Subject: Frame for a 260 mm FPV racing quadcopter

Hello,

Our club pilots build their own racing quadcopters and fly them through an onboard camera. We want to sell them the bare frame, about 3,000 a year. They add the motors, boards, camera and battery.

The motors stand on a 260 mm diagonal. They are 22 and 23 size, with M3 screws on the 16 x 19 mm pattern, and swing 5 or 6 inch propellers. The boards are 36 mm square with M3 holes on a 30.5 mm square. The usual camera is a 32 mm board with M2 holes on a 28 mm square and an M12 lens. It should look up by 15 to 25 degrees. Some pilots use a 28 mm wide cased camera with M2 threads in its sides instead. The video aerial has an SMA bulkhead socket (6.5 mm hole).

Each motor pulls up to 10 N. At that thrust it should rise no more than 1 mm against the body. The battery, about 100 x 35 mm, and an action camera weigh 300 g together and press on the frame with 20 N in a full-throttle climb.

The bare frame may weigh 185 g at most. It must fit a case tray 270 mm wide, 250 mm long and 55 mm deep. It will crash, and it will land in wet grass. A pilot should be able to repair crash damage at the field with one hex key, without buying a new frame.

Works cost should stay under 30 euros. Our shop routes, mills, turns, laser cuts and bends. Suppliers mould, cast, extrude, plate and anodise for us, and we buy standard hardware. We have no extraction for carbon or glass fibre dust, and bought-in carbon parts don't fit the cost.

Regards,
Product manager

The designer's answer:

**What the frame has to carry**

The frame has no driven joint. It locates four motors, a board stack, a camera and a battery. Two flight loads size it: 10 N up at each motor, and 20 N down on the battery seat. Crashes have no number, so I choose strong arms and make them replaceable.

**Placing the rotors around the body**

1. *Wide X, arms 38.5° from the cross axis.* The motors stand at x ±101.7, y ±80.9 mm. A 6 inch disc has a radius of 76.2 mm, so front and rear discs clear each other by 161.9 − 152.4 = 9.5 mm. They clear the 42 mm wide body by 101.7 − 76.2 − 21 = 4.5 mm. A true X at 45° puts the motors at x 91.9, and the discs reach in to x 15.7. They would strike the posts, whose outer sides are at x 19.

2. *Four separate arms.* A one-piece X needs a blank of about 242 x 195 mm, or 47,200 mm². Four arms need about 4 x 153 x 30 = 18,400 mm². The cost aim decides for separate arms, and a crash then costs one arm.

**Arms stiff enough within 185 g**

3. *7075-T6 aluminium, 4 mm thick.* Carbon and glass laminates are ruled out. Phenolic laminate is light, but with a modulus of about 7 GPa an 18 x 4 mm arm lifts 10 × 98.5³ / (3 × 7,000 × 96) = 4.7 mm. To hold 1 mm it must be about 6.7 mm thick, and then weighs about 26 g. The aluminium arm weighs 24 g. 6061 is as stiff as 7075, but yields at little more than half the stress.

4. *A 3 mm deep pocket underneath.* It widens outward as the bending moment falls, and removes about 7.6 g an arm. Solid arms would bring the frame to about 209 g. With the pocket, the arm bends 0.65 mm at 10 N, counted from the outer clamp screw. The highest nominal stress is near x 60 mm along the arm: 700 N mm × 2.26 / 62 mm⁴ = 26 MPa.

5. *Two hands.* The pocket faces down and the root holes lie off the arm's axis, so front left and rear right take a mirrored arm.

**Holding four roots together**

6. *A sandwich of main plate, arms and lower plate, 7 mm in all.* The pointed roots meet along the frame's centre lines with 0.1 mm between them, so each braces its neighbours. Two M3 screws hold each arm, 10.0 and 31.5 mm from the centre. Full thrust loads the outer one with 10 × (130 − 10) / 21.5 = 56 N. At 0.6 N m it clamps with about 0.6 / (0.2 × 0.003) = 1,000 N.

7. *Lower plate in 6061-T6, 1.5 mm.* Press nuts need a ductile sheet to flow round them. With captive nuts the pilot needs no spanner below.

**A light cage for boards, camera and battery**

8. *Phenolic laminate, 1.5 mm, for the main, top and side plates and the camera carrier.* These hold about 24.5 cm³ of material. In aluminium they would add 24.5 × (2.70 − 1.38) = 32 g and bring the frame to about 211 g.

9. *Eight bought posts, M3 x 35.* The tilted camera carrier stands 31.5 mm high, so a 30 mm post is too short. Under the 6 mm battery pad, a 40 mm post makes the frame 57.5 mm high, too much for the tray. The middle post rows cut the top plate's longest span from 178.5 to 71.5 mm. The battery is longer than that span, so it bears on both rows, about 5 N a post.

10. *Camera carrier pressed between two side plates, 20° up.* Its tabs are 0.04 mm larger than their slots, so it needs no screws or brackets. The side plates stand 35.1 mm high between 35 mm posts, and the post screws clamp them. A 2.5 mm hole in each takes a cased camera's side screw. The bay is 32.5 mm wide, so the buyer packs a 28 mm case out by 2.25 mm a side.

**Leads and aerial**

The buyer's leads pass through the windows of the main plate and along the arms, whose upper edges have a 1.2 mm chamfer. The camera lead runs aft inside the cage. Behind the battery, the top plate has the 6.5 mm aerial hole and two 3.2 mm holes for cable ties. Its tail reaches 23 mm behind the arm tips, which the tray allows.

**Making 3,000 a year**

- All seven outlines in metal and laminate are routed from 1.5 or 4 mm sheet. None needs a die or mould, which serves the cost aim.
- Arms and lower plate are tumbled and anodised black.
- The top plate's outline has a 0.2 mm chamfer on both faces, because the battery strap crosses it. The shop breaks the edges of its windows by as much.
- The side plates and the carrier have corner reliefs, so a round cutter leaves no radius where a shoulder or tab must seat. Slot widths follow the gauged thickness of each sheet, or the 0.04 mm press fit is lost.
- Bought: 8 posts, 8 screws M3 x 10, 16 screws M3 x 6 (all ISO 7380 in A2 stainless steel, 2 mm key), 8 press nuts, heat-shrink tubing for the arms, and self-adhesive EVA foam, 6 mm thick, which the shop laser cuts to the battery pad.

**Assembly**

1. Press the nuts into the lower plate from below.
2. Lay it on a jig with four pins in the board-stack holes. Add the arms, with their sleeves shrunk on, then the main plate.
3. Drive the eight arm screws crosswise to 0.6 N m, with medium threadlocker.
4. Screw the posts on from below, to 0.4 N m with threadlocker.
5. Press the side plates onto the carrier and lower the group into the main plate's slots.
6. Fit the top plate and its eight screws, to 0.4 N m with threadlocker.
7. Stick the battery pad on, with its holes round the four middle screw heads. The key reaches them through the pad.

To change an arm, the pilot takes off the top plate and board stack, undoes two screws and draws the arm out. The nuts stay in place.

**Check against the brief**

- *Tray:* met, 242 x 218 x 52.5 mm of 270 x 250 x 55 mm, over arm tips, tail, screw tips and battery pad. The top plate ends 46.5 mm up, so the pad, now 6 mm, may be at most 55 − 46.5 = 8.5 mm thick, less any height that feet add.
- *Mass:* not yet shown. Nominal sizes give about 179 g of the 185 g: arms 96, cage plates 34, lower plate 9, posts 13, screws and nuts 16, battery pad 3, arm sleeves 8, rounded. The 6 g left are 4% of the sheet parts' 139 g, and thick sheet can use them up, so the order must limit its thickness and a frame be weighed before release. It misses my own aim of 148 g, which is what the frame would weigh in carbon.
- *Propellers:* met, with 4.5 mm the smallest gap.
- *Motors, boards and aerial:* met. The motor slots take screws 8 to 10 mm from the shaft, and the pattern needs 8 and 9.5 mm. The board holes stand on the 30.5 mm square, and the aerial hole is 6.5 mm.
- *Board camera:* met for tilt, at 20° within 15 to 25°, and for the 28 mm hole square. The width isn't shown: only 0.25 mm stays beside the board, whose tolerance must be asked for.
- *Cased camera:* to be tested. Its width and side screws fit, with the buyer's spacers and without the carrier, but the case's height and depth aren't given. The product manager has to state them, as it must tilt within the 35 mm bay.
- *Rise at full thrust:* to be tested. The arm takes 0.65 mm of the 1 mm, and the give of the clamped root comes on top. If that exceeds 0.35 mm, the pocket must be narrower, and the added metal has to fit in the 6 g left.
- *Battery load:* to be tested. The pack bridges the middle posts, whose screw heads stand 1.65 mm high. In a crash bare heads can pierce a cell and start a fire, so a 6 mm foam pad, cut out round them, holds the pack 6 − 1.65 = 4.35 mm above them. Foam gives way under a blow, and drop tests with a dummy pack have to show whether 6 mm is enough. If all 20 N stood at mid-span, a simple beam gives about 46 MPa and nearly 4 mm of sag. The action camera has no mount in the model yet, and its place is a question to the product manager.
- *Field repair:* to be tested. The frame's own screws all take one 2 mm key, but a round post may turn with its screw and need holding. If it does, it needs a spigot with flats, in a matching hole of the main plate. The motor and board screws are the buyer's choice, but have to take the same key.
- *Wet grass:* to be tested. Blackened screws would rust first, so the screws are stainless. The laminate's cut edges can take up water. The test must also show that the screws don't corrode the aluminium posts or the zinc on the press nuts.
- *Works cost:* not costed. Small blanks, routing without dies and standard hardware serve it. Shop times and suppliers' prices must be added up against the 30 euros before release.

Weak spots that stay open: the phenolic cage is weaker in a crash than carbon would be, and crash tests must show whether its 1.5 mm sheet has to be thicker. The frame stands on its eight arm-screw tips, and a hard landing can burr them so that they jam in the nuts. It needs feet under the lower plate, more than 3 mm thick to clear the tips and less than 5.5 mm to fit the tray, which aren't in the model yet. They and any thicker sheet have to fit in the 6 g left.

One more that I don't accept: the arms conduct, and thin anodising is no insulation to rely on, so speed controllers need their own sleeve. A chafed lead could still short the battery through an arm and start a fire, so each arm, spares too, gets a heat-shrink sleeve between body and motor. It runs from 45 to 113 mm from the centre, and leaves both ends of the pocket open to drain. The clamped root stays bare, and its edges reach into the main plate's windows, so the pilot must also sleeve the leads from there to the arm's sleeve. Polyolefin tubing of 19 mm, shrinking 2:1, passes over the root and ends up about 0.5 mm thick. At 68 x 46 x 0.5 mm and 1.3 g/cm³, a sleeve weighs about 2 g. The model leaves the sleeves out.

design.py (build123d, millimetres) builds the pieces and their assembly, and ends with product, the parts list, where each made piece names the folder of its shop programs. Its other words: bodies: what moves as one, the first standing still; joins: how the copies of a body hold; order: each copy with the way it comes from, and how far; part_of: the larger machine; carries: the load of its use; yearly: how many are made in a year; spec: the ratings, loads, sizes and flows of such a product.

FILE: design.py
"""FPV racing quadcopter frame, 260 mm. +Y is the nose, +X the pilot's right; the origin lies under the centre of the motors."""

import math

from build123d import *


ARM_ALLOY = "aluminium 7075-T6"
LOWER_ALLOY = "aluminium 6061-T6"
LAMINATE = "phenolic laminate"
ARM_T = 4
PLATE_T = 1.5
M3 = 3
M3_PITCH = 0.5
M3_CLEAR = 3.2
M2_CLEAR = 2.2
ARM_SCREW_L = 10
POST_SCREW_L = 6
HEAD_D, HEAD_TOP_D, HEAD_H, HEAD_RIM, HEAD_DOME_R = 5.7, 2.8, 1.65, 0.25, 3  # ISO 7380 M3
KEY_AF, KEY_DEPTH, SCREW_POINT = 2, 1.1, 0.35
NUT_D, NUT_H, NUT_SHANK_D, NUT_SHANK_L = 6.3, 1.5, 4.2, 0.9  # self-clinching nut M3

# Posts: stock round standoffs, M3 at both ends
POST_D = 5
POST_L = 35
POST_EDGE = 0.1
POST_THREAD_L = 8
POST_X = 16.5
POST_ROWS = NOSE_ROW, FRONT_ROW, REAR_ROW, TAIL_ROW = 87.5, 34.5, -37, -91

# Heights: the frame stands on the tips of the arm screws
DECK_Z = ARM_SCREW_L
MAIN_Z = DECK_Z - PLATE_T
ARM_Z = MAIN_Z - ARM_T
LOWER_Z = ARM_Z - PLATE_T
TOP_Z = DECK_Z + POST_L

# Arm, along its own X from the frame's centre. Outlines are corners: (x, y, radius)
MOTOR_R = 130
ARM_ANGLE = 38.5  # from the cross axis
ARM_CHAMFER = 1.2
ARM_EDGE = 0.3  # breaks the lower edge, and leads the screws into the root holes
ROOT_HALF_W = 12.4
ROOT_GAP = 0.1  # between neighbouring roots
ROOT_CORNER = 2
ARM_FLANK = [(24, ROOT_HALF_W, 20), (55, 9, 150), (109, 9, 80), (MOTOR_R + 1, 16.3, 15)]
ARM_TIP = (159, 0, 6.2)
SHAFT_HOLE_D = 9
TIP_HOLE_D, TIP_HOLE_OUT = 7.5, 13.5
MOTOR_SLOT_IN, MOTOR_SLOT_OUT = 8, 10  # radii; they take the 16 x 19 M3 pattern of 22xx and 23xx motors
MOTOR_SLOT_ANGLE = 45
# A pocket in the underside widens as the bending moment falls, and ends short of the motor screws' heads; it saves a quarter of the metal
POCKET = [(40, 3.3, 3.1), (100, 7, 60), (118, 9.5, 3.5)]
POCKET_DEPTH = 3

# Holes of the arm sandwich, in the front right quarter
CLAMP_HOLES = [(8, 6), (25.3, 18.8)]
STACK_PITCH = 30.5  # the 30.5 x 30.5 M3 pattern of 36 mm flight controllers and power boards
STACK_HOLE = (STACK_PITCH / 2, STACK_PITCH / 2)
CENTRE_HOLE_D = 4.5

# Main plate: the right half of each outline
BODY_HALF_W = 21
LOBE = [(BODY_HALF_W, 34, 20), (36.3, 20.5, 8), (27.3, 9, 12)]
MAIN_NOSE = [(0, 97.5, 20), (BODY_HALF_W, 93.3, 5)]  # pointed like the rear end
MAIN_TAIL = [(BODY_HALF_W, -94.8, 3), (0, -98.6, 20)]
WIRE_WINDOW = [(0, 14.8, 5), (11.5, 21.7, 1.5), (11.5, 24.7, 1.5)]
BRACE_Y = -63.3  # centre of the X brace in the rear deck
BRACE_END = [(0, 5.6, 3), (11.2, 26.2, 2.5)]
BRACE_SIDE = [(3.4, 0, 6), (14.3, -21, 1.5), (14.3, 21, 1.5)]

# Windows over and under the camera bay, alike in both long plates
NOSE_WINDOW = [(0, 63.4, 2.8), (8.4, 81.7, 3.5), (0, 85, 12)]
CHEEK_WINDOW = [(3.3, 59.5, 9), (8.2, 49.5, 2), (13.8, 52, 1.5), (13.8, 65.7, 1.5), (8, 69.2, 2)]
BAY_WINDOW = [(9.9, 36, 1.8), (4.5, 48, 1.8)]

# Top plate
TOP_NOSE = [(0, 89.6, 30), (12.6, 86.2, 2.8), (13.4, 95, 3.7), (BODY_HALF_W, 95, 4)]
TOP_EAR = [(BODY_HALF_W, 4.6, 3), (24, 0, 5.5), (BODY_HALF_W, -4.6, 3)]  # about each middle post
TOP_TAIL = [(BODY_HALF_W, -94.5, 20), (13.8, -109, 30), (5.3, -116.3, 3), (3.2, -120.7, 4.2)]
TOP_BRACE_Y = -1.5
TOP_BRACE_FRONT = [(0, 5.8, 3), (11.8, 32.3, 2)]
TOP_BRACE_REAR = [(0, -5.8, 3), (11.3, -30.6, 2)]
TOP_BRACE_SIDE = [(2.9, 0, 6), (14.3, -23.5, 1.8), (14.3, 23.5, 1.8)]
SHIELD_WINDOW = [(0, -55, 3), (7.6, -43, 20), (8.8, -34.8, 3)]
TAIL_BRACE_Y = -60.7
TAIL_BRACE_SIDE = [(3.8, 0, 6), (14, -22, 1.6), (14, 22, 1.6)]
TIE_HOLES = [(0, -66.5), (0, -116)]
SMA_HOLE_D, SMA_HOLE_Y = 6.5, -81.5  # SMA bulkhead socket of the video aerial
AERIAL_HOLE_D, AERIAL_HOLE_Y = 10, -101
OVAL_L, OVAL_W, OVAL_END_R = 7.2, 3.6, 1.2
OVALS = [(5.6, -75.3, -30), (0, -90.4, 90), (6.4, -107.4, 25)]  # x, y, angle
TOP_EDGE = 0.2  # breaks the outline, which the battery strap crosses

# Battery pad: keeps the pack off the heads of the middle post screws, and ends short of the side plates' tabs
PAD_L, PAD_T, PAD_Y, PAD_CORNER = 86, 6, -2, 3

# Lower plate: a quarter of its outline
LOWER_QUARTER = [(10, 19.5, 15), (27, 26.5, 5), (33, 17, 5), (21, 7, 10)]

# Tabs and slots: the tabs fill their slots, whose widths follow the gauged thickness of each sheet
TAB_L = 6
TAB_PLAY = 0.05  # in all, across a slot of the main or top plate
TAB_LEAD = 0.3  # lead-in at the tabs' corners and along one face
RELIEF_D = 1.6  # lets a shoulder seat beside its tab
SLOT_W = PLATE_T + TAB_PLAY
SLOT_L = TAB_L - math.sqrt(SLOT_W ** 2 - PLATE_T ** 2) + SLOT_W  # its round ends bear on the tab's corners, and leave no play fore and aft
TAB_ROWS = (44.7, 75.3)

# Side plate: its X is the frame's Y, its Y the height from the middle of the bay
SIDE_X = 17
SIDE_SQUEEZE = 0.1  # the shoulders stand higher than the posts, so the post screws clamp them between the two long plates
SIDE_H = POST_L + SIDE_SQUEEZE
SIDE_FRONT, SIDE_REAR = 84.3, 37.5
PIVOT_D, PIVOT_Y = 2.5, 59.5  # M2 side screws of a cased camera in the carrier's place; the buyer packs its case out to the bay with spacers
SIDE_HALF = [(SIDE_FRONT - 2.7, 9.6, 1), (SIDE_FRONT, 11, 1), (SIDE_FRONT, SIDE_H / 2, 0.5),
             (PIVOT_Y + 8.5, SIDE_H / 2, 1), (PIVOT_Y, 9, 3), (PIVOT_Y - 8.5, SIDE_H / 2, 1),
             (SIDE_REAR, SIDE_H / 2, 0.5), (SIDE_REAR, 13.5, 1), (50, 0, 6)]

# Camera carrier, about its lens hole
CAMERA_TILT = 20  # fixed by the tabs' press fit in the side plates' slots
CARRIER_Y, CARRIER_RISE = 75.2, 5  # middle of those slots
CARRIER_GRIP = 0.04  # a slot is so much narrower and shorter than its tab
CARRIER_TAB_UP = 4  # the tabs stand above the lens, which is set low so that the camera's upper screws clear the top plate
CARRIER_W = 2 * SIDE_X - PLATE_T  # its shoulders stop on the side plates
CARRIER_H = 33
CARRIER_CORNER = 2
CARRIER_TAB_L = 9.5
CARRIER_RELIEF_L, CARRIER_RELIEF_W = 3.6, 1.2
CAMERA_PITCH = 28  # the 28 x 28 M2 pattern of 32 mm board cameras, which stand behind the carrier on 5 mm spacers
LENS_HOLE_D = 17  # passes the M12 lens holder of a board camera
LENS_NOTCH_W, LENS_NOTCH_TOP = 3, 12  # for the holder's set screw


def rounded(corners):
    """The face within corners (x, y, radius)."""
    with BuildSketch() as face:
        Polygon(*[(x, y) for x, y, _ in corners], align=None)
        for x, y, radius in corners:
            if radius:
                fillet(face.vertices().sort_by_distance((x, y, 0))[0], radius)
    return face.sketch


def both_sides(half):
    """Corners of the right half, continued round the left."""
    return half + [(-x, y, r) for x, y, r in half[::-1] if x]


def both_flanks(half):
    """Corners above the X axis, continued below it."""
    return half + [(x, -y, r) for x, y, r in half[::-1] if y]


def left_and_right(corners):
    return [rounded(corners), rounded([(-x, y, r) for x, y, r in corners])]


def quartered(points):
    return [(sx * x, sy * y) for x, y in points for sx, sy in ((1, 1), (-1, 1), (-1, -1), (1, -1))]


def on_arm(x, y):
    """A point of the frame, in the front right arm's own coordinates."""
    point = Vector(x, y).rotate(Axis.Z, -ARM_ANGLE)
    return point.X, point.Y


def oval():
    """An oval of four tangent arcs."""
    a, b, r = OVAL_L / 2, OVAL_W / 2, OVAL_END_R
    flank_r = (a * a + b * b - 2 * a * r) / (2 * (b - r))
    x, y, _ = Vector(a - r, 0) + Vector(a - r, flank_r - b).normalized() * r
    with BuildSketch() as face:
        with BuildLine():
            for s in (1, -1):
                ThreePointArc((s * x, -s * y), (s * a, 0), (s * x, s * y))
                ThreePointArc((s * x, s * y), (0, s * b), (-s * x, s * y))
        make_face()
    return face.sketch


def tab(length):
    """A tab that stands along +Y from the origin, with lead-in corners."""
    with BuildSketch() as face:
        Rectangle(length, PLATE_T, align=(Align.CENTER, Align.MIN))
        chamfer(face.vertices().group_by(Axis.Y)[-1], TAB_LEAD)
    return face.sketch


def tab_reliefs(length):
    """The two notches in the shoulder beside such a tab."""
    with BuildSketch() as face:
        with GridLocations(length + RELIEF_D, 0, 2, 1):
            Circle(RELIEF_D / 2)
    return face.sketch


def tab_ends(plate, axis):
    """The upper edges of the tabs that stand out both ways along that axis."""
    edges = plate.faces().sort_by(Axis.Z)[-1].edges().group_by(axis)
    return edges[0] + edges[-1]


def camera_bay_cutouts():
    """Four windows, and the slots for the side plates' tabs."""
    with BuildSketch() as cutouts:
        add([rounded(both_sides(NOSE_WINDOW)), rounded(both_sides(BAY_WINDOW)), *left_and_right(CHEEK_WINDOW)])
        with Locations(*[(x, y) for x in (-SIDE_X, SIDE_X) for y in TAB_ROWS]):
            SlotOverall(SLOT_L, SLOT_W, rotation=90)
    return cutouts.sketch


POSTS = [(x, y) for y in POST_ROWS for x in (-POST_X, POST_X)]
ARM_SCREWS = quartered(CLAMP_HOLES)
STACK_HOLES = quartered([STACK_HOLE])
ROOT_HOLES = [on_arm(*point) for point in (*CLAMP_HOLES, STACK_HOLE)]


def make_arm():
    """Front right and rear left."""
    angle = math.radians(ARM_ANGLE)
    x, y = on_arm(ROOT_GAP / 2, ROOT_GAP / 2)
    # The root's two faces lie along the frame's centre lines and brace the neighbours
    root = [(x + (ROOT_HALF_W - y) * math.tan(angle), ROOT_HALF_W, ROOT_CORNER), (x, y, ROOT_CORNER),
            (x + (ROOT_HALF_W + y) / math.tan(angle), -ROOT_HALF_W, ROOT_CORNER)]
    with BuildPart() as arm:
        extrude(rounded(root[::-1] + both_flanks([*ARM_FLANK, ARM_TIP])), amount=ARM_T)
        chamfer(arm.edges().group_by(Axis.Z)[-1], ARM_CHAMFER)
        chamfer(arm.edges().group_by(Axis.Z)[0], ARM_EDGE)
        extrude(rounded(both_flanks(POCKET)), amount=POCKET_DEPTH, dir=(0, 0, 1), mode=Mode.SUBTRACT)
        with BuildSketch():
            with Locations((MOTOR_R, 0)):
                Circle(SHAFT_HOLE_D / 2)
                with PolarLocations((MOTOR_SLOT_IN + MOTOR_SLOT_OUT) / 2, 4, MOTOR_SLOT_ANGLE):
                    SlotCenterToCenter(MOTOR_SLOT_OUT - MOTOR_SLOT_IN, M3_CLEAR)
            with Locations((MOTOR_R + TIP_HOLE_OUT, 0)):
                Circle(TIP_HOLE_D / 2)
        extrude(amount=ARM_T, mode=Mode.SUBTRACT)
        with Locations((0, 0, ARM_T)), Locations(*ROOT_HOLES):
            CounterSinkHole(M3_CLEAR / 2, M3_CLEAR / 2 + ARM_EDGE, counter_sink_angle=90)
    return arm.part


def make_mirrored_arm():
    """Front left and rear right."""
    with BuildPart() as arm:
        mirror(make_arm(), about=Plane.XZ)
    return arm.part


def make_main_plate():
    with BuildPart() as plate:
        extrude(rounded(both_sides(MAIN_NOSE + both_flanks(LOBE) + MAIN_TAIL)), amount=PLATE_T)
        extrude(camera_bay_cutouts(), amount=PLATE_T, mode=Mode.SUBTRACT)
        with BuildSketch():
            with PolarLocations(0, 2):
                add(rounded(both_sides(WIRE_WINDOW)))
            with Locations((0, BRACE_Y)), PolarLocations(0, 2):
                add([rounded(both_sides(BRACE_END)), rounded(BRACE_SIDE)])
        extrude(amount=PLATE_T, mode=Mode.SUBTRACT)
        with Locations(*POSTS, *ARM_SCREWS, *STACK_HOLES):
            Hole(M3_CLEAR / 2)
        Hole(CENTRE_HOLE_D / 2)
    return plate.part


def make_lower_plate():
    # Clamps the four arm roots against the main plate
    with BuildPart() as plate:
        extrude(rounded(both_sides(both_flanks(LOWER_QUARTER))), amount=PLATE_T)
        with Locations(*ARM_SCREWS):
            Hole(NUT_SHANK_D / 2)
        with Locations(*STACK_HOLES):
            Hole(M3_CLEAR / 2)
        Hole(CENTRE_HOLE_D / 2)
    return plate.part


def make_top_plate():
    ears = [(x, row + y, r) for row in (FRONT_ROW, REAR_ROW) for x, y, r in TOP_EAR]
    with BuildPart() as plate:
        extrude(rounded(both_sides(TOP_NOSE + ears + TOP_TAIL)), amount=PLATE_T)
        chamfer(plate.edges().group_by(Axis.Z)[-1], TOP_EDGE)
        chamfer(plate.edges().group_by(Axis.Z)[0], TOP_EDGE)
        extrude(camera_bay_cutouts(), amount=PLATE_T, mode=Mode.SUBTRACT)
        with BuildSketch():
            with Locations((0, TOP_BRACE_Y)):
                add([rounded(both_sides(TOP_BRACE_FRONT)), rounded(both_sides(TOP_BRACE_REAR)), *left_and_right(TOP_BRACE_SIDE)])
            add(rounded(both_sides(SHIELD_WINDOW)))
            with Locations((0, TAIL_BRACE_Y)):
                add(left_and_right(TAIL_BRACE_SIDE))
            with Locations(*[Location((s * x, y), s * angle) for x, y, angle in OVALS for s in ((1, -1) if x else (1,))]):
                add(oval())
        extrude(amount=PLATE_T, mode=Mode.SUBTRACT)
        with Locations(*POSTS, *TIE_HOLES):
            Hole(M3_CLEAR / 2)
        with Locations((0, SMA_HOLE_Y)):
            Hole(SMA_HOLE_D / 2)
        with Locations((0, AERIAL_HOLE_Y)):
            Hole(AERIAL_HOLE_D / 2)
    return plate.part


def make_battery_pad():
    with BuildPart() as pad:
        with BuildSketch():
            with Locations((0, PAD_Y)):
                RectangleRounded(2 * BODY_HALF_W, PAD_L, PAD_CORNER)
            with Locations(*POSTS[2:6]):
                Circle(HEAD_D / 2, mode=Mode.SUBTRACT)
        extrude(amount=PAD_T)
    return pad.part


def make_side_plate():
    with BuildPart() as plate:
        with BuildSketch():
            add(rounded(both_flanks(SIDE_HALF)))
            with Locations(*[Location((y, s * SIDE_H / 2), 90 - s * 90) for y in TAB_ROWS for s in (1, -1)]):
                add(tab(TAB_L))
                add(tab_reliefs(TAB_L), mode=Mode.SUBTRACT)
        extrude(amount=PLATE_T)
        chamfer(tab_ends(plate, Axis.Y), TAB_LEAD)
        with BuildSketch():  # the carrier's slot, relieved at both ends
            with Locations(Location((CARRIER_Y, CARRIER_RISE), CAMERA_TILT)):
                Rectangle(PLATE_T - CARRIER_GRIP, CARRIER_TAB_L - CARRIER_GRIP)
                with GridLocations(0, CARRIER_TAB_L - CARRIER_GRIP - CARRIER_RELIEF_W, 1, 2):
                    SlotOverall(CARRIER_RELIEF_L, CARRIER_RELIEF_W)
        extrude(amount=PLATE_T, mode=Mode.SUBTRACT)
        with Locations((PIVOT_Y, 0)):
            Hole(PIVOT_D / 2)
    return plate.part


def make_camera_carrier():
    with BuildPart() as carrier:
        with BuildSketch():
            RectangleRounded(CARRIER_W, CARRIER_H, CARRIER_CORNER)
            with Locations((0, CARRIER_TAB_UP)), PolarLocations(CARRIER_W / 2, 2):
                add(tab(CARRIER_TAB_L), rotation=-90)
                add(tab_reliefs(CARRIER_TAB_L), rotation=-90, mode=Mode.SUBTRACT)
        extrude(amount=PLATE_T)
        chamfer(tab_ends(carrier, Axis.X), TAB_LEAD)
        with BuildSketch():
            Circle(LENS_HOLE_D / 2)
            with Locations((0, LENS_NOTCH_TOP / 2)):
                SlotOverall(LENS_NOTCH_TOP, LENS_NOTCH_W, rotation=90)
        extrude(amount=PLATE_T, mode=Mode.SUBTRACT)
        with GridLocations(CAMERA_PITCH, CAMERA_PITCH, 2, 2):
            Hole(M2_CLEAR / 2)
    return carrier.part


def make_post():
    """Round standoff, tapped M3 at both ends."""
    with BuildPart() as post:
        with BuildSketch():
            Circle(POST_D / 2)
        extrude(amount=POST_L)
        chamfer(post.edges().filter_by(GeomType.CIRCLE), POST_EDGE)
        with Locations(*post.faces().filter_by(Plane.XY)):
            Hole(M3 / 2, POST_THREAD_L)
    return post.part


def button_screw(length):
    """ISO 7380 M3."""
    with BuildPart() as screw:
        with BuildSketch(Plane.XZ):
            with BuildLine():
                Polyline((HEAD_TOP_D / 2, HEAD_H), (0, HEAD_H), (0, -length), (M3 / 2 - SCREW_POINT, -length), (M3 / 2, SCREW_POINT - length),
                         (M3 / 2, 0), (HEAD_D / 2, 0), (HEAD_D / 2, HEAD_RIM))
                RadiusArc((HEAD_TOP_D / 2, HEAD_H), (HEAD_D / 2, HEAD_RIM), HEAD_DOME_R)
            make_face()
        revolve(axis=Axis.Z)
        with BuildSketch(Plane.XY.offset(HEAD_H)):
            RegularPolygon(KEY_AF / 2, 6, major_radius=False)
        extrude(amount=-KEY_DEPTH, mode=Mode.SUBTRACT)
    return screw.part


def make_arm_screw():
    return button_screw(ARM_SCREW_L)


def make_post_screw():
    return button_screw(POST_SCREW_L)


def make_press_nut():
    """Self-clinching nut M3."""
    with BuildPart() as nut:
        with BuildSketch():
            Circle(NUT_D / 2)
        extrude(amount=NUT_H)
        with BuildSketch():
            Circle(NUT_SHANK_D / 2)
        extrude(amount=-NUT_SHANK_L)
        Hole(M3 / 2)
    return nut.part


if __name__ == "__main__":
    arm, mirrored_arm, post, side_plate = make_arm(), make_mirrored_arm(), make_post(), make_side_plate()
    arm_screw, post_screw, press_nut = make_arm_screw(), make_post_screw(), make_press_nut()
    turned_over = Rot(180, 0, 0)
    upright = Rot(90, 90, 0) * Pos(0, 0, -PLATE_T / 2)
    bay_z = DECK_Z + POST_L / 2
    assembly = Compound(children=[
        Pos(0, 0, MAIN_Z) * make_main_plate(),  # Main plate-1
        *[Pos(0, 0, ARM_Z) * Rot(0, 0, turn + ARM_ANGLE) * arm for turn in (0, 180)],  # Arm
        *[Pos(0, 0, ARM_Z) * Rot(0, 0, turn - ARM_ANGLE) * mirrored_arm for turn in (180, 0)],  # Mirrored arm
        Pos(0, 0, LOWER_Z) * make_lower_plate(),  # Lower plate-1
        *[Pos(x, y, DECK_Z) * arm_screw for x, y in ARM_SCREWS],  # Arm screw
        *[Pos(x, y, LOWER_Z) * turned_over * press_nut for x, y in ARM_SCREWS],  # Press nut
        *[Pos(x, y, DECK_Z) * post for x, y in POSTS],  # Post
        *[Pos(x, y, MAIN_Z) * turned_over * post_screw for x, y in POSTS],  # Post screw
        *[Pos(x, 0, bay_z) * upright * side_plate for x in (-SIDE_X, SIDE_X)],  # Side plate
        Pos(0, CARRIER_Y, bay_z + CARRIER_RISE) * Rot(90 + CAMERA_TILT, 0, 0) * Pos(0, -CARRIER_TAB_UP, -PLATE_T / 2) * make_camera_carrier(),  # Camera carrier-1
        Pos(0, 0, TOP_Z) * make_top_plate(),  # Top plate-1
        # The four middle screws draw the top plate down on the side plates' rear shoulders
        *[Pos(x, y, TOP_Z + PLATE_T) * post_screw for x, y in POSTS],  # Post screw
        Pos(0, 0, TOP_Z + PLATE_T) * make_battery_pad(),  # Battery pad-1
    ])


def copies(name, first, last):
    return [f"{name}-{n}" for n in range(first, last + 1)]


def routed(folder, material=LAMINATE):
    return {"folder": folder, "material": material, "finish": "#2e2e30 plastic" if material == LAMINATE else "#2e2e30 anodised"}


UP, DOWN = [0, 0, 1], [0, 0, -1]
ARMS = ["Arm-1", "Mirrored arm-1", "Arm-2", "Mirrored arm-2"]
THRUST_N = 10  # estimate for a 2205 motor with a 6 inch propeller, at full throttle
PAYLOAD_N = 20  # estimate for 300 g of battery and action camera, in a climb at full throttle
BATTERY_SEAT = [0, 0, TOP_Z + PLATE_T]  # under the pad, over the centre of thrust
MOTOR_AXES = quartered([(MOTOR_R * math.cos(math.radians(ARM_ANGLE)), MOTOR_R * math.sin(math.radians(ARM_ANGLE)))])

product = {
    "name": "FPV racing quadcopter frame, 260 mm",
    "yearly": 3000,
    "pieces": {
        "Arm": routed("arm", ARM_ALLOY),
        "Mirrored arm": routed("mirrored_arm", ARM_ALLOY),
        "Main plate": routed("main_plate"),
        "Lower plate": routed("lower_plate", LOWER_ALLOY),
        "Top plate": routed("top_plate"),
        "Side plate": routed("side_plate"),
        "Camera carrier": routed("camera_carrier"),
        "Post": {"bought": f"aluminium round standoff M3 x {POST_L} +-0.05, female-female, outside {POST_D}", "material": "aluminium 6061-T6", "finish": "black anodised", "grams": 1.6,
                 "threads": [{"male": False, "d": M3, "pitch": M3_PITCH, "from": [0, 0, end], "to": [0, 0, floor]}
                             for end, floor in ((0, POST_THREAD_L), (POST_L, POST_L - POST_THREAD_L))]},
        "Arm screw": {"bought": f"ISO7380 M3x{ARM_SCREW_L}", "finish": "stainless steel"},
        "Post screw": {"bought": f"ISO7380 M3x{POST_SCREW_L}", "finish": "stainless steel"},
        "Press nut": {"bought": "CLINCH M3", "finish": "zinc steel"},
        "Battery pad": {"bought": f"EVA foam {PAD_T} mm, self-adhesive, 150 kg/m3, laser cut to outline", "finish": "#2e2e30 plastic", "grams": 3.2},
    },
    "bodies": {"frame": ["Main plate-1"]},
    "joins": [*[[nut, "Lower plate-1", "press"] for nut in copies("Press nut", 1, 8)],
              *[["Camera carrier-1", plate, "press"] for plate in copies("Side plate", 1, 2)],
              # The pad is self-adhesive, and its holes close on the heads of the four middle screws
              *[["Battery pad-1", screw, "press"] for screw in copies("Post screw", 11, 14)]],
    # The arm screws take 0.6 N m: 1000 N each, so each face of a root holds 400 N by friction, against 200 N at full thrust.
    "order": [
        {"put": ["Lower plate-1"]},
        {"put": copies("Press nut", 1, 8), "from": DOWN, "travel": 10},
        # The sandwich is stacked from above on a jig whose four pins stand in the stack holes; the roots' faces clock the arms
        *[{"put": [name], "from": UP, "travel": 20} for name in ARMS],
        {"put": ["Main plate-1"], "from": UP, "travel": 20},
        {"put": copies("Arm screw", 1, 8), "from": UP, "travel": 20},
        {"put": copies("Post", 1, 8), "from": UP, "travel": 10},
        {"put": copies("Post screw", 1, 8), "from": DOWN, "travel": 20},
        {"group": "camera mount", "steps": [
            {"put": ["Camera carrier-1"]},
            {"put": ["Side plate-1"], "from": [-1, 0, 0], "travel": 10},
            {"put": ["Side plate-2"], "from": [1, 0, 0], "travel": 10}]},
        {"put": ["@camera mount"], "from": UP, "travel": 45},
        {"put": ["Top plate-1"], "from": UP, "travel": 10},
        {"put": copies("Post screw", 9, 16), "from": UP, "travel": 10},
        {"put": ["Battery pad-1"], "from": UP, "travel": 10},
    ],
    "part_of": "FPV racing quadcopter",
    # The buyer adds motors, boards, camera and battery: the frame has their faces, but no drive and no cable.
    "carries": [{"on": ["Top plate-1"], "newtons": PAYLOAD_N, "at": BATTERY_SEAT}],
    "spec": {
        "grams": 148,
        "mates": [["Main plate-1", f"holes {STACK_PITCH}"], ["Camera carrier-1", f"holes {CAMERA_PITCH}"]],
        "loads": [{"on": name, "newtons": THRUST_N, "way": UP, "at": [x, y, MAIN_Z]} for name, (x, y) in zip(ARMS, MOTOR_AXES)],
    },
}
